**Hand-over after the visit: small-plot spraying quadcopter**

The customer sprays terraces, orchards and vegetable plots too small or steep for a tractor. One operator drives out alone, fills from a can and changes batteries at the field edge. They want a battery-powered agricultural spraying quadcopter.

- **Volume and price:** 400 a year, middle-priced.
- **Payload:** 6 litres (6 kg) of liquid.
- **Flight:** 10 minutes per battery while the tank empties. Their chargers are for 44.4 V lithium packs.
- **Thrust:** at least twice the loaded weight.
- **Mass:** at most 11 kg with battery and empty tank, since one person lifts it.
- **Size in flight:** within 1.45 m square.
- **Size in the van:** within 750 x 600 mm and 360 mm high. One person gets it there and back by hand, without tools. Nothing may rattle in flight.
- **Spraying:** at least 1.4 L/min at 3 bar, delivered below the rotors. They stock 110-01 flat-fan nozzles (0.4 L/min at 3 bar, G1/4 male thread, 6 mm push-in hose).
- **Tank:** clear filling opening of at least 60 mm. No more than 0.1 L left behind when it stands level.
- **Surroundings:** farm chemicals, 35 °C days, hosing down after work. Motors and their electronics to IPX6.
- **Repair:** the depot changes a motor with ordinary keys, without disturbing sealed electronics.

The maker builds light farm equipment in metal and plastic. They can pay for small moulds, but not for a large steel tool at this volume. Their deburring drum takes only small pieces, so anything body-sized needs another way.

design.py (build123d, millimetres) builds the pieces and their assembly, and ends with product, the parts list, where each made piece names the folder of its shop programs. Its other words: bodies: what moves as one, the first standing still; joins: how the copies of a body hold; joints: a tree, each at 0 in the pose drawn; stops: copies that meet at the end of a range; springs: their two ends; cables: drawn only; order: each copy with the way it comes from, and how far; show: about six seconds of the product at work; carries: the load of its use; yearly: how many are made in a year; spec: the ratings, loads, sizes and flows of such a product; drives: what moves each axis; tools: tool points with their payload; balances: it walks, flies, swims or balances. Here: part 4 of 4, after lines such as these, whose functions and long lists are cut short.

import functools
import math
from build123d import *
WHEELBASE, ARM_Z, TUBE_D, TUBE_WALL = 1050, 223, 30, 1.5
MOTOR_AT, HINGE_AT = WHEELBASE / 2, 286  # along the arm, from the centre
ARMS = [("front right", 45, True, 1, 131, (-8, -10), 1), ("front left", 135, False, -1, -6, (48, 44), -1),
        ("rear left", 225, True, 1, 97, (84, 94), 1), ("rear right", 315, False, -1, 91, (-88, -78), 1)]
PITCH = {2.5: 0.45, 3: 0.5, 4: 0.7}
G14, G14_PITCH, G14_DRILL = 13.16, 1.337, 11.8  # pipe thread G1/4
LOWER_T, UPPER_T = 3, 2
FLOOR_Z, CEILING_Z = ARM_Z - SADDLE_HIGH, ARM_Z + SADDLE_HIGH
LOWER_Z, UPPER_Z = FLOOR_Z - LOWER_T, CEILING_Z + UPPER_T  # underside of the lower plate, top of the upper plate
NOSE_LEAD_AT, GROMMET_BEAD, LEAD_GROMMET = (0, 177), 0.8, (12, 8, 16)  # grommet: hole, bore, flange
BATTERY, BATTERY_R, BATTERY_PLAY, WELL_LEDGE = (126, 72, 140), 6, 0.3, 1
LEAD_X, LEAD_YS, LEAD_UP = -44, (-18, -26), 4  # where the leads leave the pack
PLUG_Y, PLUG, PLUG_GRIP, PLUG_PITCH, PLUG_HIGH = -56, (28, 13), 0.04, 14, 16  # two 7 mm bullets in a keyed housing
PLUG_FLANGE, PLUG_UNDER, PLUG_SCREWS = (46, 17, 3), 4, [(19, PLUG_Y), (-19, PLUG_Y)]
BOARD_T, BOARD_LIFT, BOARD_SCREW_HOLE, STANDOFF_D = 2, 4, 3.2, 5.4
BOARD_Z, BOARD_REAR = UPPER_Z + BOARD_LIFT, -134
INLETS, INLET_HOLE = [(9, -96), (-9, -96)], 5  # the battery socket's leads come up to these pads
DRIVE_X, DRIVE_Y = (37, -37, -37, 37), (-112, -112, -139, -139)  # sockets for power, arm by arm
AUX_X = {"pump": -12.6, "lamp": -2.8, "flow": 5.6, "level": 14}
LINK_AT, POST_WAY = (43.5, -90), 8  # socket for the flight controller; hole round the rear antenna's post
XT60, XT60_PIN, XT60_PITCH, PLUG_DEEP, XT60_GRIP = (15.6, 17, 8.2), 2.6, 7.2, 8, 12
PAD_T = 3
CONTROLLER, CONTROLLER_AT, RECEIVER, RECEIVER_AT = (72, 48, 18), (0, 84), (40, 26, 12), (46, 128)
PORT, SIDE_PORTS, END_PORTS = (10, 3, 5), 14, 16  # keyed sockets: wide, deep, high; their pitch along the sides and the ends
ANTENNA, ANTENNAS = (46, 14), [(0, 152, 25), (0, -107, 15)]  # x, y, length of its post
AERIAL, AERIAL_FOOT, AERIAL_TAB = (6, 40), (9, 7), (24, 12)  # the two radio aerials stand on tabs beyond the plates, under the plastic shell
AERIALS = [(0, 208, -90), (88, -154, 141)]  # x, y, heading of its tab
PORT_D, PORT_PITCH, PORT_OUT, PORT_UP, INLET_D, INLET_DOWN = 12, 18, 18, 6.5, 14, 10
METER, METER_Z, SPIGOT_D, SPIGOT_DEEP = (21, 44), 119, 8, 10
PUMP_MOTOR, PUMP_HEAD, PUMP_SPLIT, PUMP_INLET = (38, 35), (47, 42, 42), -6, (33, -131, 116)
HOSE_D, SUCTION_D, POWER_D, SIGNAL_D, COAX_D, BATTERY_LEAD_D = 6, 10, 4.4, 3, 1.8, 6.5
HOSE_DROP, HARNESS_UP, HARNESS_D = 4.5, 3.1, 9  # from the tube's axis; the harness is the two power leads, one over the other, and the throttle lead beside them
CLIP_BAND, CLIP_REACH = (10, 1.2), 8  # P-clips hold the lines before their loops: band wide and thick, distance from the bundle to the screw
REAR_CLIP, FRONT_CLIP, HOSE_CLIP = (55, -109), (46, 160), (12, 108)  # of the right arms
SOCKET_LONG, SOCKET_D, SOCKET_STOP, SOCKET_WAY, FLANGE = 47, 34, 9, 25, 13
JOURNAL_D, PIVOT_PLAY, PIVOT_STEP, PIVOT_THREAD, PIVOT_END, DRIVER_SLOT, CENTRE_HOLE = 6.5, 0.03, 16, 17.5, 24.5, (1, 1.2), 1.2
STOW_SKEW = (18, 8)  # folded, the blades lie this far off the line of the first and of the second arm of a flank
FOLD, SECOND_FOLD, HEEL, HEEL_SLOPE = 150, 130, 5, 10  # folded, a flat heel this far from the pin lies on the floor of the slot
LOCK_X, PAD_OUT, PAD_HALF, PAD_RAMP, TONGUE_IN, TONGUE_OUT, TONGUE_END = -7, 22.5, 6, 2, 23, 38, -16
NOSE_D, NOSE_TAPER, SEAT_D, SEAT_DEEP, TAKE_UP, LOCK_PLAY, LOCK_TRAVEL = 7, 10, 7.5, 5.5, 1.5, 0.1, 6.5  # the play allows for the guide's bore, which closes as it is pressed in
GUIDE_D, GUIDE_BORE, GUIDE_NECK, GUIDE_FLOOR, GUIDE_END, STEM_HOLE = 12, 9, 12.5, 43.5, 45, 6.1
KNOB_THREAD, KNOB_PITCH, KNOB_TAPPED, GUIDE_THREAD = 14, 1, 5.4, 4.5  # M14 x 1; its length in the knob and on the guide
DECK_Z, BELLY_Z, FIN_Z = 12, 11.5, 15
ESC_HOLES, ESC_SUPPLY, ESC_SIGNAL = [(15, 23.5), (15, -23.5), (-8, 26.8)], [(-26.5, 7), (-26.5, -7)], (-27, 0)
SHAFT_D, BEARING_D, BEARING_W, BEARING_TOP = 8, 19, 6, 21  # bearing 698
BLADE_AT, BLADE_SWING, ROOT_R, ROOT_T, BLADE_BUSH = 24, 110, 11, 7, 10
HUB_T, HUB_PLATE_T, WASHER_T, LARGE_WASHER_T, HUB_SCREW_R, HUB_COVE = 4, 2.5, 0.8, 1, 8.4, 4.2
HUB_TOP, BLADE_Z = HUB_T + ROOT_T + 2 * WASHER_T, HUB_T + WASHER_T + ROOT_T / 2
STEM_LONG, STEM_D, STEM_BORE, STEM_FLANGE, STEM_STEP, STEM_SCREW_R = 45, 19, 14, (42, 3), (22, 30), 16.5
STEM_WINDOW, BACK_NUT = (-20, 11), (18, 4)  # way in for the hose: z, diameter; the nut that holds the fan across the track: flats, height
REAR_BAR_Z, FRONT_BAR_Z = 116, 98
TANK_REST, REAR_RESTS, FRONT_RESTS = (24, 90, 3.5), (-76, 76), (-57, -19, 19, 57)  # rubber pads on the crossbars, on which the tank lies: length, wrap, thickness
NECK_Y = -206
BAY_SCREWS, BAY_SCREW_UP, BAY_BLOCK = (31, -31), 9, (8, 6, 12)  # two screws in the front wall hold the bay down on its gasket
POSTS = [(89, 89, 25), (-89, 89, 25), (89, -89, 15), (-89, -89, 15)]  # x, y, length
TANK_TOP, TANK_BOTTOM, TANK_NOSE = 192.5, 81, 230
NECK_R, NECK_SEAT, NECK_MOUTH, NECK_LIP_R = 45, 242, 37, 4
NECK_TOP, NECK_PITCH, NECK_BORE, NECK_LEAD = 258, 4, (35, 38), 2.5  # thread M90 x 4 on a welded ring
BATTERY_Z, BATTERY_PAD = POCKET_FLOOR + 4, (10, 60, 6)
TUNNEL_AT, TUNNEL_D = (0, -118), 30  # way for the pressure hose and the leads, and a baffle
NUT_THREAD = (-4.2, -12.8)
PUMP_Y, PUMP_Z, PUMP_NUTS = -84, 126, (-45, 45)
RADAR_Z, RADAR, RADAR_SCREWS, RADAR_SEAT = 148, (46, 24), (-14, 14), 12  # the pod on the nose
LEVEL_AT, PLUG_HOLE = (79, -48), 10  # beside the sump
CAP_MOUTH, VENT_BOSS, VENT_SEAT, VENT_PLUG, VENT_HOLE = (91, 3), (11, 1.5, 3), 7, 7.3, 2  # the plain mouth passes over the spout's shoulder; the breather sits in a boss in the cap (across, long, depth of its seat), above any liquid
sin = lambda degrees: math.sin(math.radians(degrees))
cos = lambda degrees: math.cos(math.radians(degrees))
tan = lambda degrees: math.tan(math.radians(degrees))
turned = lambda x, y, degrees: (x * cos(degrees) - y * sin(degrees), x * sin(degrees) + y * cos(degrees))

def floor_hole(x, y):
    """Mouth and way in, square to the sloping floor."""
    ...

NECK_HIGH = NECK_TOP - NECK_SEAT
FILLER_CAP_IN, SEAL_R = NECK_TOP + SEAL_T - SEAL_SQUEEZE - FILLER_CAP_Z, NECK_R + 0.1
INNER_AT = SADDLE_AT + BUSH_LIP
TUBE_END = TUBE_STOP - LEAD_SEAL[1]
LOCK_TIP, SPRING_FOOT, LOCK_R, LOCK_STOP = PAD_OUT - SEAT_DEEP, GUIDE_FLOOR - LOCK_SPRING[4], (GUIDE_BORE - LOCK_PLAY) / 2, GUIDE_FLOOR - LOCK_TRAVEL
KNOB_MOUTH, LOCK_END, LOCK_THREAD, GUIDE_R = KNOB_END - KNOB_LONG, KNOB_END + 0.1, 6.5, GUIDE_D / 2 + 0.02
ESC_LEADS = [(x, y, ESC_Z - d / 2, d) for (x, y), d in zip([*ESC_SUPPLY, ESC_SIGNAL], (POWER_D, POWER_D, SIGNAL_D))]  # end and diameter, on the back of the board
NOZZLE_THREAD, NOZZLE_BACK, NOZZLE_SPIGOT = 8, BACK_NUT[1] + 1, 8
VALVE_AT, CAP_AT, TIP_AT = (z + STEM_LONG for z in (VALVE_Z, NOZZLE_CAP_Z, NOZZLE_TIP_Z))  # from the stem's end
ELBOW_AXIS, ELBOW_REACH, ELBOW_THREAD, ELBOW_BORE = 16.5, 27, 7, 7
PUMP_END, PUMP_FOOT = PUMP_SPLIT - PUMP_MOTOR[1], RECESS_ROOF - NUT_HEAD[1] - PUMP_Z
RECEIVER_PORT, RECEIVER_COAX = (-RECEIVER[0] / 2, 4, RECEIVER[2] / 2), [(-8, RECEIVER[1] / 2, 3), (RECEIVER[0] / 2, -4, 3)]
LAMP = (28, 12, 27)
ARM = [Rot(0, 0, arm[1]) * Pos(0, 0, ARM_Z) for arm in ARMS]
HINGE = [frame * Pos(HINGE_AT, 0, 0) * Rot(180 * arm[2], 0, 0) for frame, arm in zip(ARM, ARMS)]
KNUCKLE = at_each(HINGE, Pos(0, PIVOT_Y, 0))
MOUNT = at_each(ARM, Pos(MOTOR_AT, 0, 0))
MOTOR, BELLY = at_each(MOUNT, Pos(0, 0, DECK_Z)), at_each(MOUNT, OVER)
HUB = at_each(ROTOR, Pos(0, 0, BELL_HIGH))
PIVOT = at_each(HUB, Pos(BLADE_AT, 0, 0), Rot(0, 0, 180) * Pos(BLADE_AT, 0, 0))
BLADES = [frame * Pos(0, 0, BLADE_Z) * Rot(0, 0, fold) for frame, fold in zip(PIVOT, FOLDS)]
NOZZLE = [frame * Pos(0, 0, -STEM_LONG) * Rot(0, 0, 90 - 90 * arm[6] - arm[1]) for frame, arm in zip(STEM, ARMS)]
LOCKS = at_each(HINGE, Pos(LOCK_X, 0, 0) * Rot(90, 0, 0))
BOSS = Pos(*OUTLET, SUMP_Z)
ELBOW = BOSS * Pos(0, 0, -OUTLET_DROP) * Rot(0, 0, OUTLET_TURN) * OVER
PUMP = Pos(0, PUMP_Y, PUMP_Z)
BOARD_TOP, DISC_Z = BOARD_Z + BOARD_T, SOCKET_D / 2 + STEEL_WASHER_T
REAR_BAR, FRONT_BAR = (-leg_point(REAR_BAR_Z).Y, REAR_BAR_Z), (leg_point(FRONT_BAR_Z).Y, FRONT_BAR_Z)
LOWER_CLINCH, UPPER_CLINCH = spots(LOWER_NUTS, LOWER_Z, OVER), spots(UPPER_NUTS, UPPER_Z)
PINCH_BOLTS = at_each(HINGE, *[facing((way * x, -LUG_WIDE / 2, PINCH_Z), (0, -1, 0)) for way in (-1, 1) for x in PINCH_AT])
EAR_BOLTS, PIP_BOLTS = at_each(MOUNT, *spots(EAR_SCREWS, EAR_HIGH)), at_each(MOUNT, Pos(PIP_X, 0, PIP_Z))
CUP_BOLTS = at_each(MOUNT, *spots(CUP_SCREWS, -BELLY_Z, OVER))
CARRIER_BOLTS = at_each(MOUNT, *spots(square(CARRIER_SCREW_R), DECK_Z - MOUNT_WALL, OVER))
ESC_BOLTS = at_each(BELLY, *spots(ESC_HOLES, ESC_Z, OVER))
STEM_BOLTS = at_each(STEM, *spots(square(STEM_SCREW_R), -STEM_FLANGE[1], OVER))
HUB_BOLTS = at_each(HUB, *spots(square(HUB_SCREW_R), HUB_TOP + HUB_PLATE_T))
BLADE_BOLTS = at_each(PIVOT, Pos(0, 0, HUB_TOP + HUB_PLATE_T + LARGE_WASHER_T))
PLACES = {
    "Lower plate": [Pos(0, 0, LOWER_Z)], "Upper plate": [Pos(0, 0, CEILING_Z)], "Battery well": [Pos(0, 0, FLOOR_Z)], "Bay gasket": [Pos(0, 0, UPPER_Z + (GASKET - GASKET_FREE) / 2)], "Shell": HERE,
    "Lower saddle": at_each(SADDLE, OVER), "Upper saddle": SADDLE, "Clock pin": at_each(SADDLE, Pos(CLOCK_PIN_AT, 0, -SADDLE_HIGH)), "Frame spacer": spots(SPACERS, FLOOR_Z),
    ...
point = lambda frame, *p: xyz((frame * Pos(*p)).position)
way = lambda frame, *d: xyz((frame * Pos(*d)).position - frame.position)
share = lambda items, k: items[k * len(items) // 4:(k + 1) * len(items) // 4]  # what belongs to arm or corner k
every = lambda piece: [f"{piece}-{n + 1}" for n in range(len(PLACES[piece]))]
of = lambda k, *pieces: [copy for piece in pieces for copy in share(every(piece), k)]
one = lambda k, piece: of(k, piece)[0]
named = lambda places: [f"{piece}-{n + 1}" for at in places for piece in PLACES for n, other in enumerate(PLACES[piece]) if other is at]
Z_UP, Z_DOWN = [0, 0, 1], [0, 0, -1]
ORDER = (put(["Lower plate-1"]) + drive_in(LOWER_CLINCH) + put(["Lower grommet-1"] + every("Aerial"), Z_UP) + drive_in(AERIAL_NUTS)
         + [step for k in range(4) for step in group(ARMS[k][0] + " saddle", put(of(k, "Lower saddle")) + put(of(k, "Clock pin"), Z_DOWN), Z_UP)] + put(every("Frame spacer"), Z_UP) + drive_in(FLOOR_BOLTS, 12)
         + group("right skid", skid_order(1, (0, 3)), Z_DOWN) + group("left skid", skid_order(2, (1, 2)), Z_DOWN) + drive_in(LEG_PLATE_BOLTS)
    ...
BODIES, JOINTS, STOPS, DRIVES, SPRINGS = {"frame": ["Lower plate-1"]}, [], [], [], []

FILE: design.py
JOINS = [["Outlet boss-1", "Tank-1", "weld"], ["Filler neck-1", "Tank-1", "weld"], ["Grommet-1", "Tank-1", "press"], ["Level switch-1", "Grommet-1", "press"], ["Vent valve-1", "Filler cap-1", "press"],
         *[[rest, "Rear crossbar-1" if n < len(REAR_RESTS) else "Front crossbar-1", "glue"] for n, rest in enumerate(every("Tank rest"))],
         ["Flow meter-1", "Pump-1", "press"],  # the meter's push-in collet grips the spigot, and its O-ring seals it
         *[[nut, plate, "press"] for nuts, plate in ((LOWER_CLINCH, "Lower plate-1"), (UPPER_CLINCH, "Upper plate-1")) for nut in named(nuts)],
         *[[strip, "Battery-1", "glue"] for strip in every("Battery pad")], *[[copy, "Upper plate-1", "press"] for copy in every("Board post")],
         ["Status lamp-1", "Rear crossbar-1", "clamp"], ["Cap seal-1", "Filler cap-1", "press"], ["Battery-1", "Upper plate-1", "snap"],
         *[[copy, "Upper plate-1", "snap"] for copy in every("Upper grommet")], ["Lower grommet-1", "Lower plate-1", "snap"],
         ["Battery plug-1", "Battery socket-1", "press"],  # it pulls off by hand against its sprung contacts, as the drive plugs do
         ["Bay gasket-1", "Upper plate-1", "glue"], ["Controller pad-1", "Upper plate-1", "glue"], ["Flight controller-1", "Controller pad-1", "glue"], ["Receiver pad-1", "Upper plate-1", "glue"], ["Receiver-1", "Receiver pad-1", "glue"],
         *[[nut, "Tank-1", "crimp"] for nut in every("Rivet nut")]]
SPREAD, STOWED, UNLOCKED, PULLED = {}, [], {}, 360 * LOCK_TRAVEL / KNOB_PITCH
for k, (name, heading, over, hand, hub_angle, folds, valve) in enumerate(ARMS):
    arm, lock, rotor, blades = name + " arm", name + " lock", name + " rotor", [name + " blade 1", name + " blade 2"]
    pinch, rivets, liners, washers = named(share(PINCH_BOLTS, k)), of(k, "Blind rivet"), of(k, "Hinge liner"), of(k, "Blade washer")
    BODIES[arm] = (of(k, "Outer socket", "Friction washer", "Lock guide", "Lock spring", "Outer arm", "Mount top", "Mount bottom", "Lamp lens", "Lead seal", "Motor controller", "Phase socket", "Heat pad", "Potting",
                      "Stator carrier", "Stator core", "Stator winding", "Stator terminal", "Bearing outer ring", "Bearing spacer", "Nozzle stem", "Stem clip", "Nozzle body", "Nozzle cap", "Nozzle tip", "Back nut")
                   + pinch[2:] + rivets[2:] + liners[1:] + named([at for bolts in (EAR_BOLTS, PIP_BOLTS, CUP_BOLTS, CARRIER_BOLTS, ESC_BOLTS, STEM_BOLTS) for at in share(bolts, k)]))
    BODIES[lock] = of(k, "Lock pin", "Lock knob", "Knob washer", "Knob screw")
    BODIES[rotor] = of(k, "Motor shaft", "Bell cap", "Magnet ring", "Circlip", "Bearing inner ring", "Hub", "Hub plate", "Large washer") + washers + named(share(HUB_BOLTS, k) + share(BLADE_BOLTS, k))
    JOINS += [[one(k, a), one(k, b), how] for a, b, how in [
        ("Clock pin", "Lower saddle", "press"), ("Inner socket", "Inner arm", "clamp"), ("Outer socket", "Outer arm", "clamp"), ("Lock guide", "Outer socket", "press"),
        ("Lamp lens", "Mount bottom", "glue"), ("Stator core", "Stator carrier", "glue"), ("Magnet ring", "Bell cap", "glue"), ("Motor shaft", "Bell cap", "press"), ("Stem clip", "Nozzle stem", "clamp"),
        ("Mount top", "Outer arm", "clamp"), ("Mount bottom", "Outer arm", "clamp"), ("Heat pad", "Mount bottom", "glue"), ("Potting", "Mount bottom", "glue"), ("Potting", "Motor controller", "glue"), ("Tube bush", "Inner arm", "press"),
        ("Drive plug", "Drive socket", "press")]] + [[one(k, piece), "Power board-1", "solder"] for piece in ("Drive socket", "Drive fuse")] + [[socket, one(k, "Motor controller"), "solder"] for socket in of(k, "Phase socket")]
    JOINS += [[liner, socket, "snap"] for liner, socket in zip(liners, of(k, "Inner socket", "Outer socket"))]
    JOINS += [[ring, one(k, "Stator carrier"), "press"] for ring in of(k, "Bearing outer ring")]
    JOINS += [[ring, one(k, "Motor shaft"), "press"] for ring in of(k, "Bearing inner ring")]  # a push fit on the ground shaft, so that the bell draws off once the circlip is out
    SPREAD.update({blade: -fold for blade, fold in zip(blades, folds)})
    UNLOCKED[lock] = PULLED
    STOWED.append({rotor: (heading + 90 + STOW_SKEW[k % 2] - hub_angle) % 360, blades[0]: 90 - folds[0], blades[1]: -90 - folds[1]})  # both blades back along the arm
    # The screwed-down pin holds an arm open; the friction washer keeps it where it is folded. On each flank one arm folds to its stop, and the other lies outside it
    JOINTS += [{"name": name + " fold", "type": "hinge", "on": "frame", "moves": arm, "at": point(KNUCKLE[k], 0, 0, 0), "axis": way(HINGE[k], 0, 0, 1), "range": [0, FOLD],
                "after": {lock: PULLED, **STOWED[k]}, "holds_by": [one(k, "Friction washer"), one(k, "Inner socket")]},
               {"name": lock, "type": "screw", "on": arm, "moves": lock, "at": point(LOCKS[k], 0, 0, TONGUE_OUT), "axis": way(LOCKS[k], 0, 0, 1), "pitch": KNOB_PITCH, "range": [0, PULLED],
                "comes_out": True},  # off its thread after three turns, and pulled the rest of the way
               {"name": rotor, "type": "hinge", "on": arm, "moves": rotor, "at": point(MOTOR[k], 0, 0, BEARING_TOP / 2), "axis": Z_UP}]
    STOPS += [{"joint": name + " fold", "at": end, "between": [one(k, "Outer socket"), one(k, "Inner socket")]} for end in (0, FOLD)]
    STOPS += [{"joint": lock, "at": end, "between": of(k, "Lock pin", piece)} for end, piece in ((0, "Inner socket"), (PULLED, "Lock guide"))]
    SPRINGS.append({"copy": one(k, "Lock spring"), "from": [lock, point(LOCKS[k], 0, 0, SPRING_FOOT)], "to": [arm, point(LOCKS[k], 0, 0, GUIDE_FLOOR)]})
    DRIVES.append({"joint": rotor, "by": [one(k, "Stator core"), one(k, "Magnet ring")], "rated": 1.3, "peak": 2.64, "speed": 5970 * 6})
    for j, (body, copy, bush, fold) in enumerate(zip(blades, named(share(BLADES, k)), of(k, "Blade bush"), folds)):
        BODIES[body] = [copy, bush]
        JOINS.append([copy, bush, "overmould"])
        JOINTS.append({"name": body, "type": "hinge", "on": rotor, "moves": body, "at": point(PIVOT[2 * k + j], 0, 0, BLADE_Z), "axis": Z_UP, "range": [-BLADE_SWING - fold, BLADE_SWING - fold],
                       "after": {blades[1 - j]: -folds[1 - j]}, "holds_by": [washers[2 * j], copy]})
        STOPS += [{"joint": body, "at": end - fold, "between": [copy, one(k, "Hub")]} for end in (-BLADE_SWING, BLADE_SWING)]
BODIES.update({"pump rotor": ["Pump rotor-1"], "cap": ["Filler cap-1", "Cap seal-1", "Vent valve-1"]})
JOINTS += [{"name": "pump", "type": "hinge", "on": "frame", "moves": "pump rotor", "at": point(PUMP, PUMP_END + PUMP_MOTOR[1] / 2, 0, 0), "axis": [1, 0, 0]},
           {"name": "cap", "type": "screw", "on": "frame", "moves": "cap", "at": [0, NECK_Y, NECK_TOP], "axis": Z_UP, "pitch": NECK_PITCH, "range": [0, 4.5 * 360], "comes_out": True}]  # free after four turns
DRIVES.append({"joint": "pump", "by": ["Pump-1", "Pump rotor-1"], "rated": 0.08, "peak": 0.15, "speed": 3000 * 6})


# ---------------------------------------------------------------- Cables and hoses
def bent(corners, radius):
    """Points and directions along straight runs that arcs of this radius join."""
    corners = [Vector(p) for p in corners]
    corners = [corners[0], *[b for a, b, c in zip(corners, corners[1:], corners[2:]) if (b - a).get_angle(c - b) > 0.1], corners[-1]]
    ways = [(b - a).normalized() for a, b in zip(corners, corners[1:])]
    run = [(corners[0], ways[0])]
    for corner, a, b in zip(corners[1:], ways, ways[1:]):
        half = a.get_angle(b) / 2
        reach, middle = radius * tan(half), corner + (b - a).normalized() * (radius / cos(half) - radius)
        run += [(corner - a * reach, a), *([(middle, (a + b).normalized())] if half > 25 else []), (corner + b * reach, b)]
    run.append((corners[-1], ways[-1]))
    return [step for step, before in zip(run, [None] + run) if before is None or (step[0] - before[0]).length > 0.5]


def alongside(run, left, up):
    return [(p + Vector(-w.Y, w.X).normalized() * left + Vector(0, 0, up), w) for p, w in run]


def through(body, run, frame=Location()):
    return [[body, point(frame, *p), way(frame, *d)] for p, d in run]


bend = lambda d: 3 * d + 0.3


def cable(d, finish, corners):
    return {"d": d, "finish": finish, "through": through("frame", bent(corners, bend(d)))}


def arm_line(k, d, finish, centre, across, up, end):
    """Its run in the centre frame, then straight through the tubes and the hinge, and its corners in the motor mount. All are given for a right arm."""
    arm, side, along = ARMS[k][0] + " arm", 1 if cos(ARMS[k][1]) > 0 else -1, Vector(1, 0, 0)
    mirrored = lambda v: Vector(side * v.X, v.Y, v.Z)
    in_tube = lambda x: (x, side * across, up)
    inside = [in_tube(HINGE_AT + SOCKET_STOP + 5 - MOTOR_AT), in_tube(end[0]), *[(x, side * y, z) for x, y, z in end[1:]]]
    return {"d": d, "finish": finish, "through": through("frame", [(mirrored(p), mirrored(w)) for p, w in centre]) + through("frame", [(in_tube(HINGE_AT - SOCKET_STOP - 5), along)], ARM[k])
            + through(arm, bent(inside, bend(d)), MOUNT[k])}


def mouth(sign, x, z):
    """The last corners of a loop: from its lane at x, round into the tube of the front (1) or the rear (-1) right arm."""
    turn_at = 64
    return [(x, sign * (turn_at / cos(45) - x), z), (*turned(turn_at, 0, 45 * sign), z), (*turned(INNER_AT + 14, 0, 45 * sign), z)]


PLUG_Z, LEAD_Z, DECK_RUN, SOCKET_Z, PACK_LEAD_Z = BOARD_TOP + XT60[2] / 2, BOARD_TOP + 2.5, UPPER_Z + 4.7, UPPER_Z + PAD_T + CONTROLLER[2] / 2, BATTERY_Z + BATTERY[2] + LEAD_UP
HOSE_Z, HARNESS_Z, PORT_Z = ARM_Z - HOSE_DROP, ARM_Z + HARNESS_UP, FLOOR_Z + PORT_UP
CLIPPED_HOSE_Z, CLIPPED_Z = FLOOR_Z + CLIP_BAND[1] + HOSE_D / 2, CEILING_Z - CLIP_BAND[1] - HARNESS_D / 2
STACKED, BESIDE, PLUG_END = (HARNESS_D - POWER_D) / 2, (HARNESS_D - SIGNAL_D) / 2, abs(DRIVE_X[0]) + XT60[1] - 3 + XT60_GRIP
LINK_LANE, PAIR_LANES, THROTTLE_LANES, COAX_LANE, FLANK_LANE = 73.8, (78.3, 82.9), (87, 94), 97, 75.5  # distances from the middle along the flanks
side_port = lambda n, x=CONTROLLER[0] / 2 - PORT[1], z=SOCKET_Z: (x, CONTROLLER_AT[1] + n * SIDE_PORTS, z)
front_port = lambda n, y=CONTROLLER_AT[1] + CONTROLLER[1] / 2 - PORT[1]: (n * END_PORTS, y, SOCKET_Z)

# Service loops. Each harness leaves its clip toward the middle and winds down to its tube; the hoses wind below them
FRONT_LOOP = [(FRONT_CLIP[0] + 5, FRONT_CLIP[1], CLIPPED_Z), (8, FRONT_CLIP[1], CLIPPED_Z), (8, 131, CLIPPED_Z), (57, 131, HARNESS_Z), (57, 103, HARNESS_Z), (24, 103, HARNESS_Z), *mouth(1, 24, HARNESS_Z)]
REAR_LOOP = [(REAR_CLIP[0] + 5, REAR_CLIP[1], CLIPPED_Z), (36, REAR_CLIP[1], CLIPPED_Z), (36, -141, CLIPPED_Z), (8.5, -141, CLIPPED_Z), (8.5, -118, CLIPPED_Z - 3), (22, -92, HARNESS_Z), *mouth(-1, 22, HARNESS_Z)]
PAST_MOUTH, LOW_Z = 80 / cos(45), FLOOR_Z + HOSE_D / 2 + 0.3  # the front hose passes under both mouths, round the battery well
FRONT_HOSE = [(PORT_OUT - SPIGOT_DEEP, TUNNEL_AT[1], PORT_Z), (37, TUNNEL_AT[1], PORT_Z), (37, 37 - PAST_MOUTH, LOW_Z), (FLANK_LANE, FLANK_LANE - PAST_MOUTH, LOW_Z), (FLANK_LANE, PAST_MOUTH - FLANK_LANE, LOW_Z),
              (66, PAST_MOUTH - 66, LOW_Z), (40, 68, LOW_Z), (HOSE_CLIP[0], 92, CLIPPED_HOSE_Z), (HOSE_CLIP[0], 168, CLIPPED_HOSE_Z), (50, 168, HOSE_Z - 3), (50, 116, HOSE_Z), (24, 90, HOSE_Z), *mouth(1, 24, HOSE_Z)]
REAR_HOSE = [(PORT_OUT - SPIGOT_DEEP, TUNNEL_AT[1] - PORT_PITCH, PORT_Z), (73, TUNNEL_AT[1] - PORT_PITCH, PORT_Z), (73, -99.5, HOSE_Z), (24, -99.5, HOSE_Z), *mouth(-1, 24, HOSE_Z)]

CABLES = []
for k, arm in enumerate(ARMS):
    right, front = cos(arm[1]) > 0, sin(arm[1]) > 0
    loop, pad_z = bent(FRONT_LOOP if front else REAR_LOOP, bend(POWER_D)), -ESC_LEADS[0][2]
    clip_x, clip_y, _ = loop[0][0]
    # The front pair runs along the top of the upper plate and turns down round its front edge; the rear pair turns down round its rear edge
    for up, lane, part_at in zip((1, -1), PAIR_LANES, (-140, -105)):
        y, z, pad_y, high = DRIVE_Y[k] + up * XT60_PITCH / 2, CLIPPED_Z + up * STACKED, up * ESC_SUPPLY[0][1], HARNESS_UP + up * STACKED
        corners = [(PLUG_END, y, PLUG_Z), (lane, y, PLUG_Z), *[(lane, 128, PLUG_Z)] * front, (lane, clip_y, z), (clip_x, clip_y, z)]
        CABLES.append(arm_line(k, POWER_D, "black rubber" if (up > 0) == right else "red rubber", bent(corners, bend(POWER_D))[:-1] + alongside(loop, 0, up * STACKED), 0, high,
                               [part_at, (part_at + 20, pad_y, high), (part_at + 45, pad_y, pad_z), (ESC_SUPPLY[0][0], pad_y, pad_z)]))
    n, lane, y, pad_z = 1 if front else -1, THROTTLE_LANES[not front], clip_y + BESIDE, -ESC_LEADS[2][2]
    descent = [(lane, 120, PLUG_Z), (lane, 132, PLUG_Z), (lane - 3, y, CLIPPED_Z)] if front else [(lane, y, DECK_RUN), (lane - 22, y, CLIPPED_Z)]
    corners = [side_port(n), side_port(n, 46), side_port(n, 64, DECK_RUN), side_port(n, lane, DECK_RUN), *descent, (clip_x, y, CLIPPED_Z)]
    CABLES.append(arm_line(k, SIGNAL_D, "grey rubber", bent(corners, bend(SIGNAL_D))[:-1] + alongside(loop, -BESIDE, 0), -BESIDE, HARNESS_UP,
                           [-120, (-105, 0, HARNESS_UP + STACKED), (-68, 0, HARNESS_UP + STACKED), (TUBE_END - 3, 0, pad_z), (*ESC_SIGNAL, pad_z)]))
    CABLES.append(arm_line(k, HOSE_D, "white plastic", bent(FRONT_HOSE if front else REAR_HOSE, bend(HOSE_D)), 0, -HOSE_DROP,
                           [-81.5, (-48, 0, -28), (0, 0, STEM_WINDOW[0] - FIN_Z + 1), (0, 0, -FIN_Z - STEM_LONG + 1)]))


def rise(unit, x, y, low):
    """Up the tunnel beside the flow meter, out between the tank and the lower plate, and round the rear edges of the plates to its socket."""
    socket, edge, gap = AUX_X[unit], BOARD_REAR - 13, (TANK_TOP + LOWER_Z) / 2
    return [(x, y, low), (x, y, gap), (socket, edge, gap), (socket, edge, LEAD_Z), (socket, BOARD_REAR + 1, LEAD_Z)]


on_receiver = lambda at, dx=0, dy=0: (RECEIVER_AT[0] + at[0] + dx, RECEIVER_AT[1] + at[1] + dy, UPPER_Z + PAD_T + at[2])
LEVEL_LEAD_Z, COAX_Z, PUCK_Z = floor_hole(*LEVEL_AT)[0][2] - 4, FLOOR_Z + AERIAL_FOOT[1] / 2, UPPER_Z + ANTENNAS[1][2] + 3
(NOSE_X, NOSE_Y, _), (TAIL_X, TAIL_Y, _) = AERIALS
CABLES += [
    {"d": SUCTION_D, "finish": "clear", "through": [["frame", point(ELBOW, 7, 0, ELBOW_AXIS), way(ELBOW, 1, 0, 0)], ["frame", point(ELBOW, ELBOW_REACH, 0, ELBOW_AXIS), way(ELBOW, 1, 0, 0)],
                                                  ["frame", list(PUMP_INLET), Z_UP], ["frame", [*PUMP_INLET[:2], PUMP_INLET[2] + 7], Z_UP]]},
    cable(SPIGOT_D, "white plastic", [(*TUNNEL_AT, METER_Z + METER[1] - SPIGOT_DEEP), (*TUNNEL_AT, FLOOR_Z - INLET_DOWN + SPIGOT_DEEP)]),
    *[cable(BATTERY_LEAD_D, "black rubber", [(LEAD_X, y, PACK_LEAD_Z), (x, y, PACK_LEAD_Z), (x, PLUG_Y + PLUG[1] / 2, PACK_LEAD_Z)]) for x, y in zip((PLUG_PITCH / 2, -PLUG_PITCH / 2), LEAD_YS)],
    *[cable(BATTERY_LEAD_D, finish, [(x, PLUG_Y, UPPER_Z - PLUG_UNDER), (x, PLUG_Y, UPPER_Z - PLUG_UNDER - 20), (*inlet, UPPER_Z - PLUG_UNDER - 20), (*inlet, BOARD_Z)])
      for x, inlet, finish in zip((PLUG_PITCH / 2, -PLUG_PITCH / 2), INLETS, ("black rubber", "red rubber"))],
    cable(3, "black rubber", [(PUMP_END, PUMP_Y - 8, PUMP_Z), (PUMP_END - 10, PUMP_Y - 8, PUMP_Z), (PUMP_END - 10, -121, PUMP_Z), *rise("pump", AUX_X["pump"], -121, PUMP_Z)]),
    cable(2, "black rubber", [(LEVEL_AT[0] - 7, LEVEL_AT[1], LEVEL_LEAD_Z), (50, LEVEL_AT[1], LEVEL_LEAD_Z), (13, -85, LEVEL_LEAD_Z), *rise("level", 13, -120, 92)]),
    cable(2, "black rubber", rise("flow", AUX_X["flow"], -125, METER_Z + METER[1] - 11)),
    cable(2, "black rubber", [(AUX_X["lamp"], REAR_BAR[0] + LAMP[1] / 2, REAR_BAR_Z - 18), *rise("lamp", AUX_X["lamp"], -130.5, REAR_BAR_Z - 18)]),
    cable(3, "black rubber", [(0, TANK_NOSE + 5, RADAR_Z + RADAR[0] / 2), (0, TANK_NOSE + 2, 188), (0, TANK_NOSE - 7, TANK_TOP + 2), (*NOSE_LEAD_AT, TANK_TOP + 2), (*NOSE_LEAD_AT, SOCKET_Z), front_port(-1, 160), front_port(-1)]),
    cable(4, "grey rubber", [side_port(0), side_port(0, LINK_LANE), (LINK_LANE, LINK_AT[1], LEAD_Z), (LINK_AT[0] + 2, LINK_AT[1], LEAD_Z)]),
    cable(3, "black rubber", [front_port(1), front_port(1, on_receiver(RECEIVER_PORT)[1])[:2] + on_receiver(RECEIVER_PORT)[2:], on_receiver(RECEIVER_PORT, PORT[1])]),
    cable(COAX_D, "black rubber", [on_receiver(RECEIVER_COAX[0], 0, -PORT[1]), on_receiver(RECEIVER_COAX[0], 0, 20), (NOSE_X + 14, NOSE_Y - 20, DECK_RUN), (NOSE_X + 14, NOSE_Y - 10, UPPER_Z),
                                   (NOSE_X + 14, NOSE_Y, COAX_Z), (NOSE_X + AERIAL_FOOT[0] / 2, NOSE_Y, COAX_Z)]),
    cable(COAX_D, "black rubber", [on_receiver(RECEIVER_COAX[1], -PORT[1]), (COAX_LANE, *on_receiver(RECEIVER_COAX[1])[1:]), (COAX_LANE, -116, DECK_RUN), (COAX_LANE, -130, 228), (TAIL_X, TAIL_Y + 14, COAX_Z),
                                   (TAIL_X, TAIL_Y + AERIAL_FOOT[0] / 2, COAX_Z)]),
    cable(2.5, "black rubber", [(0, ANTENNAS[0][1] - 14, UPPER_Z + ANTENNAS[0][2]), front_port(0, ANTENNAS[0][1] - 14), front_port(0)]),
    cable(2.5, "black rubber", [(-ANTENNA[0] / 2, ANTENNAS[1][1], PUCK_Z), (-45, ANTENNAS[1][1], PUCK_Z), (-LINK_LANE, -62, LEAD_Z), side_port(0, -LINK_LANE), side_port(0, PORT[1] - CONTROLLER[0] / 2)])]


# ---------------------------------------------------------------- Pieces
def made(piece, material, finish, *threads):
    return {piece: {"folder": piece.lower().replace(" ", "_"), "material": material, "finish": finish, **({"threads": list(threads)} if threads else {})}}


def bought(piece, name, material, finish, grams, *threads, **more):
    return {piece: {"bought": name, "material": material, "finish": finish, "grams": grams, **({"threads": list(threads)} if threads else {}), **more}}


def thread(d, start, end, male=False, pitch=None):
    return {"male": male, "d": d, "pitch": pitch or PITCH[d], "from": list(start), "to": list(end)}


def post(piece, length):
    return bought(piece, f"aluminium round spacer M3 x {length:g}, threaded, outside 6", "aluminium", BLACK, round(0.061 * length, 2), thread(3, (0, 0, 0), (0, 0, length)))


ALLOY, BLACK, INOX, BLUE, NYLON = "aluminium 6061-T6", "#17181a anodised aluminium", "#1c1d1f stainless steel", "#1f66c1 paint", "PA6-GF30"
STATOR_NAME = "wound stator 62 x 12, 24 slots, with three shrouded 3.5 mm phase pins, for a brushless outrunner 180 rpm/V, 44 V 2000 W"
NOZZLE_NAME = "flat-fan spray nozzle 110-01, G1/4, 6 mm push-in, with anti-drip valve, filter and bayonet cap"
ELBOW_NAME = "all-plastic push-in elbow for liquids, G1/4 male with O-ring, 10 mm tube, 10 bar"
PUMP_NAME = "brushless DC motor 44 V 25 W with its driver and diaphragm pump head, 1.6 L/min at 3 bar, IP67"

PIECES = {name: entry for piece in [
    made("Shell", "ABS", BLUE), made("Tank", "HDPE", "#ecebe4 plastic"), made("Filler neck", "HDPE", "#ecebe4 plastic", thread(2 * NECK_R, (0, 0, 0), (0, 0, NECK_HIGH - NECK_LEAD), True, NECK_PITCH)),
    made("Filler cap", "PP", "#f2f1ec plastic", thread(2 * NECK_R, (0, 0, CAP_MOUTH[1]), (0, 0, FILLER_CAP_IN - 1.5 * NECK_PITCH), False, NECK_PITCH)),
    made("Cap seal", "foam", "black foam"), made("Bay gasket", "foam", "black foam"), made("Outlet boss", "HDPE", "#ecebe4 plastic"),
    made("Lower plate", ALLOY, BLACK), made("Upper plate", ALLOY, BLACK), made("Leg plate", ALLOY, BLACK), made("Battery well", "ABS", "black plastic"),
    made("Lower saddle", "aluminium 6063-T6", BLACK), made("Upper saddle", "aluminium 6063-T6", BLACK), made("Skid", ALLOY, BLACK), made("Leg socket", ALLOY, BLACK),
    made("Front crossbar", ALLOY, BLACK), made("Rear crossbar", ALLOY, BLACK), made("Tee left", NYLON, "black plastic"), made("Tee right", NYLON, "black plastic"),
    made("Inner arm", ALLOY, BLACK), made("Inner socket", ALLOY, BLACK), made("Outer socket", ALLOY, BLACK), made("Hinge liner", "PA6", "black plastic"),
    made("Pivot pin", "stainless steel 420", "stainless steel", thread(4, (0, 0, PIVOT_THREAD), (0, 0, PIVOT_END), True)),
    made("Lock pin", "stainless steel 303", "stainless steel"), made("Lock spring", "stainless steel 304", "stainless steel"),
    made("Lock guide", ALLOY, BLACK, thread(KNOB_THREAD, (0, 0, TONGUE_OUT), (0, 0, TONGUE_OUT + GUIDE_THREAD), True, KNOB_PITCH)),
    made("Lock knob", ALLOY, BLACK, thread(KNOB_THREAD, (0, 0, KNOB_MOUTH), (0, 0, KNOB_MOUTH + KNOB_TAPPED), False, KNOB_PITCH)),
    made("Mount top", "aluminium A380", BLUE), made("Mount bottom", "aluminium A380", BLUE), made("Lamp lens", "acrylic", "#d9d8d0 plastic"), made("Lead seal", "silicone", "grey rubber"),
    made("Stator carrier", ALLOY, BLACK), made("Bearing spacer", ALLOY, "aluminium"), made("Motor shaft", "stainless steel 303", "stainless steel"), made("Bell cap", ALLOY, "#1b559c anodised aluminium"),
    made("Hub", ALLOY, BLACK), made("Hub plate", ALLOY, BLACK), made("Blade anticlockwise", NYLON, "#3a3c3f plastic"), made("Blade clockwise", NYLON, "#3a3c3f plastic"), made("Nozzle stem", NYLON, "black plastic"),
    made("Power board", "FR4", "green"), made("Motor controller", "FR4", "green"),
    bought("Outer arm", "carbon fibre tube 30 x 27, twill, cut to length and drilled", "carbon fibre", "#242628 plastic", 38),
    bought("Stator core", STATOR_NAME, "electrical steel", "dark grey steel", 92), bought("Stator winding", STATOR_NAME, "copper", "copper", 62), bought("Stator terminal", STATOR_NAME, "PBT", "black plastic", 1.7),
    bought("Phase socket", "gold-plated sprung bullet socket 3.5 mm with a solder tail, 60 A", "brass", "brass", 0.6),
    bought("Magnet ring", "outrunner rotor ring 69 x 19 with 28 bonded magnets, for a 62 x 12 stator", "steel", "#d9dadc paint", 74),
    bought("Circlip", "shaft circlip DIN 471 8 x 0.8, groove 7.6 x 0.9, stainless", "stainless spring steel 301", "stainless steel", 0.235, flexible=True),
    bought("Nozzle body", NOZZLE_NAME, "PP", "black plastic", 22, thread(G14, (0, 0, -NOZZLE_BACK), (0, 0, NOZZLE_THREAD), True, G14_PITCH)),
    bought("Back nut", "plastic back nut G1/4, 18 across flats", "PP", "black plastic", 0.6, thread(G14, (0, 0, 0), (0, 0, BACK_NUT[1]), False, G14_PITCH)),
    bought("Nozzle cap", NOZZLE_NAME, "acetal (POM)", "#17a673 plastic", 7), bought("Nozzle tip", NOZZLE_NAME, "acetal (POM)", "orange plastic", 1),
    bought("Tube bush", "nylon cable bush with a flange, for a 27 mm bore", "PA6", "black plastic", 0.7), bought("Blade washer", "nylon shim washer 8.2 x 16 x 0.8", "PA6", "white plastic", 0.13),
    bought("Blade bush", "brass bush 8 x 10 x 7, knurled outside for moulding in", "brass", "brass", 1.7), bought("Large washer", "large washer ISO 7093 M4, 12 x 1, stainless", "stainless steel", INOX, 0.8),
    bought("Friction washer", "vulcanised fibre friction washer 5.2 x 9 x 0.5", "vulcanised fibre", "#5a2a22 plastic", 0.03),
    bought("Disc spring", "disc spring DIN 2093 A, 8 x 4.2 x 0.4, 210 N, stainless", "stainless spring steel 301", "stainless steel", 0.11, flexible=True),
    bought("Potting", "two-part clear silicone potting compound, poured", "silicone", "clear", 27),
    bought("Tank rest", "self-adhesive rubber strip 24 x 12 x 3.5, EPDM 40 Shore A", "rubber EPDM", "black rubber", 1.2),
    bought("Bay block", "threaded mounting block M3, 8 x 6 x 12, aluminium", "aluminium", "aluminium", 1.3, thread(3, (0, 0, 0), (0, 0, BAY_SCREW_UP - 3)),
           thread(3, *[(0, side * BAY_BLOCK[1] / 2, BAY_SCREW_UP) for side in (-1, 1)])),
    *[bought(piece, f"push-in rubber grommet for a {hole} mm hole in {plate} mm sheet, bore {bore}", "rubber EPDM", "black rubber", grams)
      for piece, (hole, bore, flange), plate, grams in (("Upper grommet", LEAD_GROMMET, UPPER_T, 0.8), ("Lower grommet", LEAD_GROMMET, LOWER_T, 0.9))],
    *[bought(piece, f"nylon P-clip {d} mm, {CLIP_BAND[0]} wide, M4", "PA6", "black plastic", grams, flexible=True) for piece, d, grams in (("Harness clip", HARNESS_D, 0.8), ("Hose clip", HOSE_D, 0.6))],
    bought("Board post", "self-clinching standoff M3 x 6, heavy body 5.4, tapped through, stainless", "stainless steel", "stainless steel", 0.75, thread(3, (0, 0, 0), (0, 0, UPPER_T + BOARD_LIFT))),
    bought("Heat pad", "soft thermal gap pad 5 W/mK, 7 x 36 x 1.5, adhesive on one side, die-cut", "silicone", "grey rubber", 1.1), bought("Battery pad", "self-adhesive EPDM foam strip 10 x 60 x 6", "foam", "black foam", 0.5),
    bought("Stem clip", "nylon hose clip for a 19 mm tube", "PA6", "black plastic", 1.5),
    bought("Elbow body", ELBOW_NAME, "PP", "black plastic", 11, thread(G14, (0, 0, 0), (0, 0, -ELBOW_THREAD), True, G14_PITCH)), bought("Elbow collar", ELBOW_NAME, "acetal (POM)", "blue plastic", 0.6),
    bought("Strainer", "thimble strainer with a collar for a G1/4 port, 30 mesh stainless on a PP cage", "PP", "white plastic", 0.6),
    bought("Pump", PUMP_NAME, "PP", "black plastic", 190), bought("Pump rotor", PUMP_NAME, "steel", "steel", 55),
    bought("Flow meter", "turbine flow meter 0.3 to 6 L/min, 5 V, 8 mm push-in", "acetal (POM)", "white plastic", 18),
    bought("Manifold", "push-in manifold, 8 mm to four 6 mm tubes, with a mounting foot, 10 bar", "PBT", "black plastic", 17),
    bought("Level switch", "optical liquid level switch 5 V, push-in stem 7.2", "PPSU", "black plastic", 5),
    bought("Vent valve", "two-way rubber breather valve, umbrella and duckbill, plug for a 7 mm seat, FKM", "rubber FKM", "black rubber", 1.1), bought("Grommet", "tank grommet for a 10 mm hole, bore 6.8, FKM", "rubber FKM", "black rubber", 0.8),
    bought("Rivet nut", "sealed blind rivet nut M4, closed end, flat head with a seal under it, sheet 0.5-3, stainless", "stainless steel 316", "stainless steel", 2.2, thread(4, *[(0, 0, z) for z in NUT_THREAD]), set=True),
    bought("Blind rivet", "sealed blind rivet ISO 16585 3.2 x 10, grip 3 to 5, dome head, closed end, stainless A2", "stainless steel 304", "stainless steel", 0.8, set=True),
    bought("Tank spacer", "aluminium round spacer M4 x 9, plain, outside 8", "aluminium", "aluminium", 0.9),
    post("Frame spacer", CEILING_Z - FLOOR_Z), post("Long post", POSTS[0][2]), post("Short post", POSTS[-1][2]),
    bought("Battery", "lithium polymer battery 12S 44.4 V 8 Ah 25C, with 200 A fuse, protection board, thermistor and latches", "ABS", "#17181a plastic", 2400),
    bought("Battery plug", "anti-spark plug with two 7 mm bullets, angled, 500 V 150 A, 200 A for 10 s", "PA6", "black plastic", 20),
    bought("Battery socket", "flanged panel socket with two 7 mm bullets, 500 V 150 A, 200 A for 10 s", "PA6", "black plastic", 18),
    bought("Drive plug", "XT60 cable plug, 500 V 60 A", "PA6", "yellow plastic", 4), bought("Drive socket", "XT60PW board socket, angled, with two retaining legs, 500 V 60 A", "PA6", "yellow plastic", 5),
    bought("Drive fuse", "surface-mount power fuse 60 A, 75 V DC, 11 x 11 x 6", "PPSU", "white plastic", 1.5),
    bought("Flight controller", "flight controller 5 V 4 W, three inertial units, two barometers, dual-antenna RTK, CAN", "aluminium", "dark grey paint", 90),
    bought("Receiver", "radio receiver with data and video link 2.4 GHz, two MMCX aerial sockets, 5 V 2 W", "ABS", "black plastic", 22),
    bought("Aerial", "stub antenna 2.4 GHz, 6 x 40, M3 stud, coaxial lead with an MMCX plug", "TPU", "black plastic", 4, thread(3, (0, 0, 0), (0, 0, -8), True)),
    bought("Antenna", "GNSS antenna puck 46 mm, 5 V, M3 stud", "ABS", "black plastic", 28, thread(3, (0, 0, 0), (0, 0, -6), True)),
    bought("Controller pad", "self-adhesive damping foam pad 66 x 42 x 3", "foam", "grey foam", 2), bought("Receiver pad", "self-adhesive damping foam pad 34 x 20 x 3", "foam", "grey foam", 0.5),
    bought("Radar", "forward millimetre-wave radar with camera, 12 V 3 W, CAN, IP67", "PC", "black plastic", 55),
    bought("Status lamp", "LED status lamp 5 V 1 W with clip for a 12 mm tube, IP67", "PC", "black plastic", 14),
    # All screws are stainless A2-70, and those without a lock nut carry a nylon locking patch
    {piece: {"bought": "ISO4762 " + piece[6:], "finish": "stainless steel" if piece.endswith("M3x12") else INOX} for piece in PLACES if piece.startswith("Screw")},
    {piece: {"bought": "ISO7380 " + piece[13:], "finish": INOX} for piece in PLACES if piece.startswith("Button")},
    {piece: {"bought": name, "finish": "stainless steel"} for piece, name in (("Clock pin", "ISO2338 3x5"), ("Knob screw", "ISO7380 M3x6"), ("Knob washer", "ISO7089 M3"), ("Bay screw", "ISO7380 M3x8"),
                                                                              ("Steel washer", "ISO7089 M4"), ("Pivot nut", "ISO10511 M4"), ("Clinch nut", "CLINCH M4"))},
    {"Nut": {"bought": "ISO10511 M3", "finish": INOX}, "Bearing outer ring": {"bought": "BEARING 698"}, "Bearing inner ring": {"bought": "BEARING 698"}}] for name, entry in piece.items()}

TURNS, THRUST = 8, 102
flying = lambda k: ARMS[k][3] * 360 * TURNS + STOWED[k][ARMS[k][0] + " rotor"]
product = {
    "name": "Spraying quadcopter, 6 litres", "yearly": 400, "pieces": PIECES, "bodies": BODIES, "joins": JOINS, "joints": JOINTS, "stops": STOPS, "springs": SPRINGS, "drives": DRIVES,
    "tools": [{"on": "Tank-1", "at": [0, 10, 135], "payload_kg": 6}], "balances": True,
    "carries": [{"on": ["Tank-1"], "newtons": 85}],  # liquid and battery
    # Battery rail 44.4 V, 45 A hovering with a full tank, 184 A for seconds: battery with its 200 A fuse, 8 AWG pair, anti-spark plug (the isolator), 8 AWG tails, power board; from there
    #   each motor controller by a 60 A fuse of its own, an XT60 and a 12 AWG pair through its arm, and its motor by three 3.5 mm pins through the deck. The controller reads its shunt and its thermistor:
    #   it holds the phases to 50 A (2.64 N m, 46 A from the battery), cuts a stalled rotor off and turns a hot bridge down;
    #   the pump's own driver (0.6 A) by its 3 mm lead through the tunnel, behind a 2 A fuse.
    # 5 V, 3 A, from a converter and a fuse of its own: only the flight controller (link cable), and from its sockets the receiver and the antennas.
    # 5 V, 0.5 A, from a second converter and fuse: what gets wet, namely level switch, flow meter and status lamp (2 mm leads); their signals pass 1k resistors.
    # 12 V, 0.5 A, from a third converter and fuse: radar and camera, by way of the grey link cable and the flight controller.
    # Throttle: flight controller, grey signal lead, motor controller. The rotors have no brake or encoder; disarming by radio stops them, and on the ground a lost link does too.
    # Radio: an aerial in the nose and one in the tail, each by its coaxial lead to the receiver.
    # Liquid: sump, strainer, elbow, 10 mm hose, pump, flow meter, 8 mm hose, manifold, a 6 mm hose through each arm and outside the mount, anti-drip valve, tip.
    #   The tank drains through the elbow when the 10 mm hose is released at the pump; the level switch warns, and the flow meter tells when the tank is empty.
    "cables": CABLES, "order": ORDER,  # leads are soldered before each mount is potted; leads and hoses are threaded through the arms, clipped, and plugged in before the shell goes on
    "show": [{"move": SPREAD, "seconds": 0.8},
             {"move": {"pump": 360 * TURNS, **{ARMS[k][0] + " rotor": flying(k) for k in range(4)}}, "light": True, "seconds": 3, "steady": True},
             {"move": {**UNLOCKED, **{joint: value for pose in STOWED for joint, value in pose.items() if "blade" in joint}}, "seconds": 1},
             {"move": {ARMS[k][0] + " fold": FOLD for k in (0, 2)}, "seconds": 1}, {"move": {ARMS[k][0] + " fold": SECOND_FOLD for k in (1, 3)}, "seconds": 1}],
    "spec": {"grams": 9000, "size": [None, None, 320], "volts": 44.4, "watts": 1750, "run_hours": 0.17,
             "flows": [{"of": "water", "bar": 3, "in": point(BOSS, 0, 0, 0), "out": point(NOZZLE[k], 0, 0, TIP_AT + 5), "bore": 0.9} for k in range(4)],
             "loads": [{"on": one(k, "Hub"), "newtons": THRUST, "way": Z_UP, "at": point(HUB[k], 0, 0, HUB_T)} for k in range(4)]}}
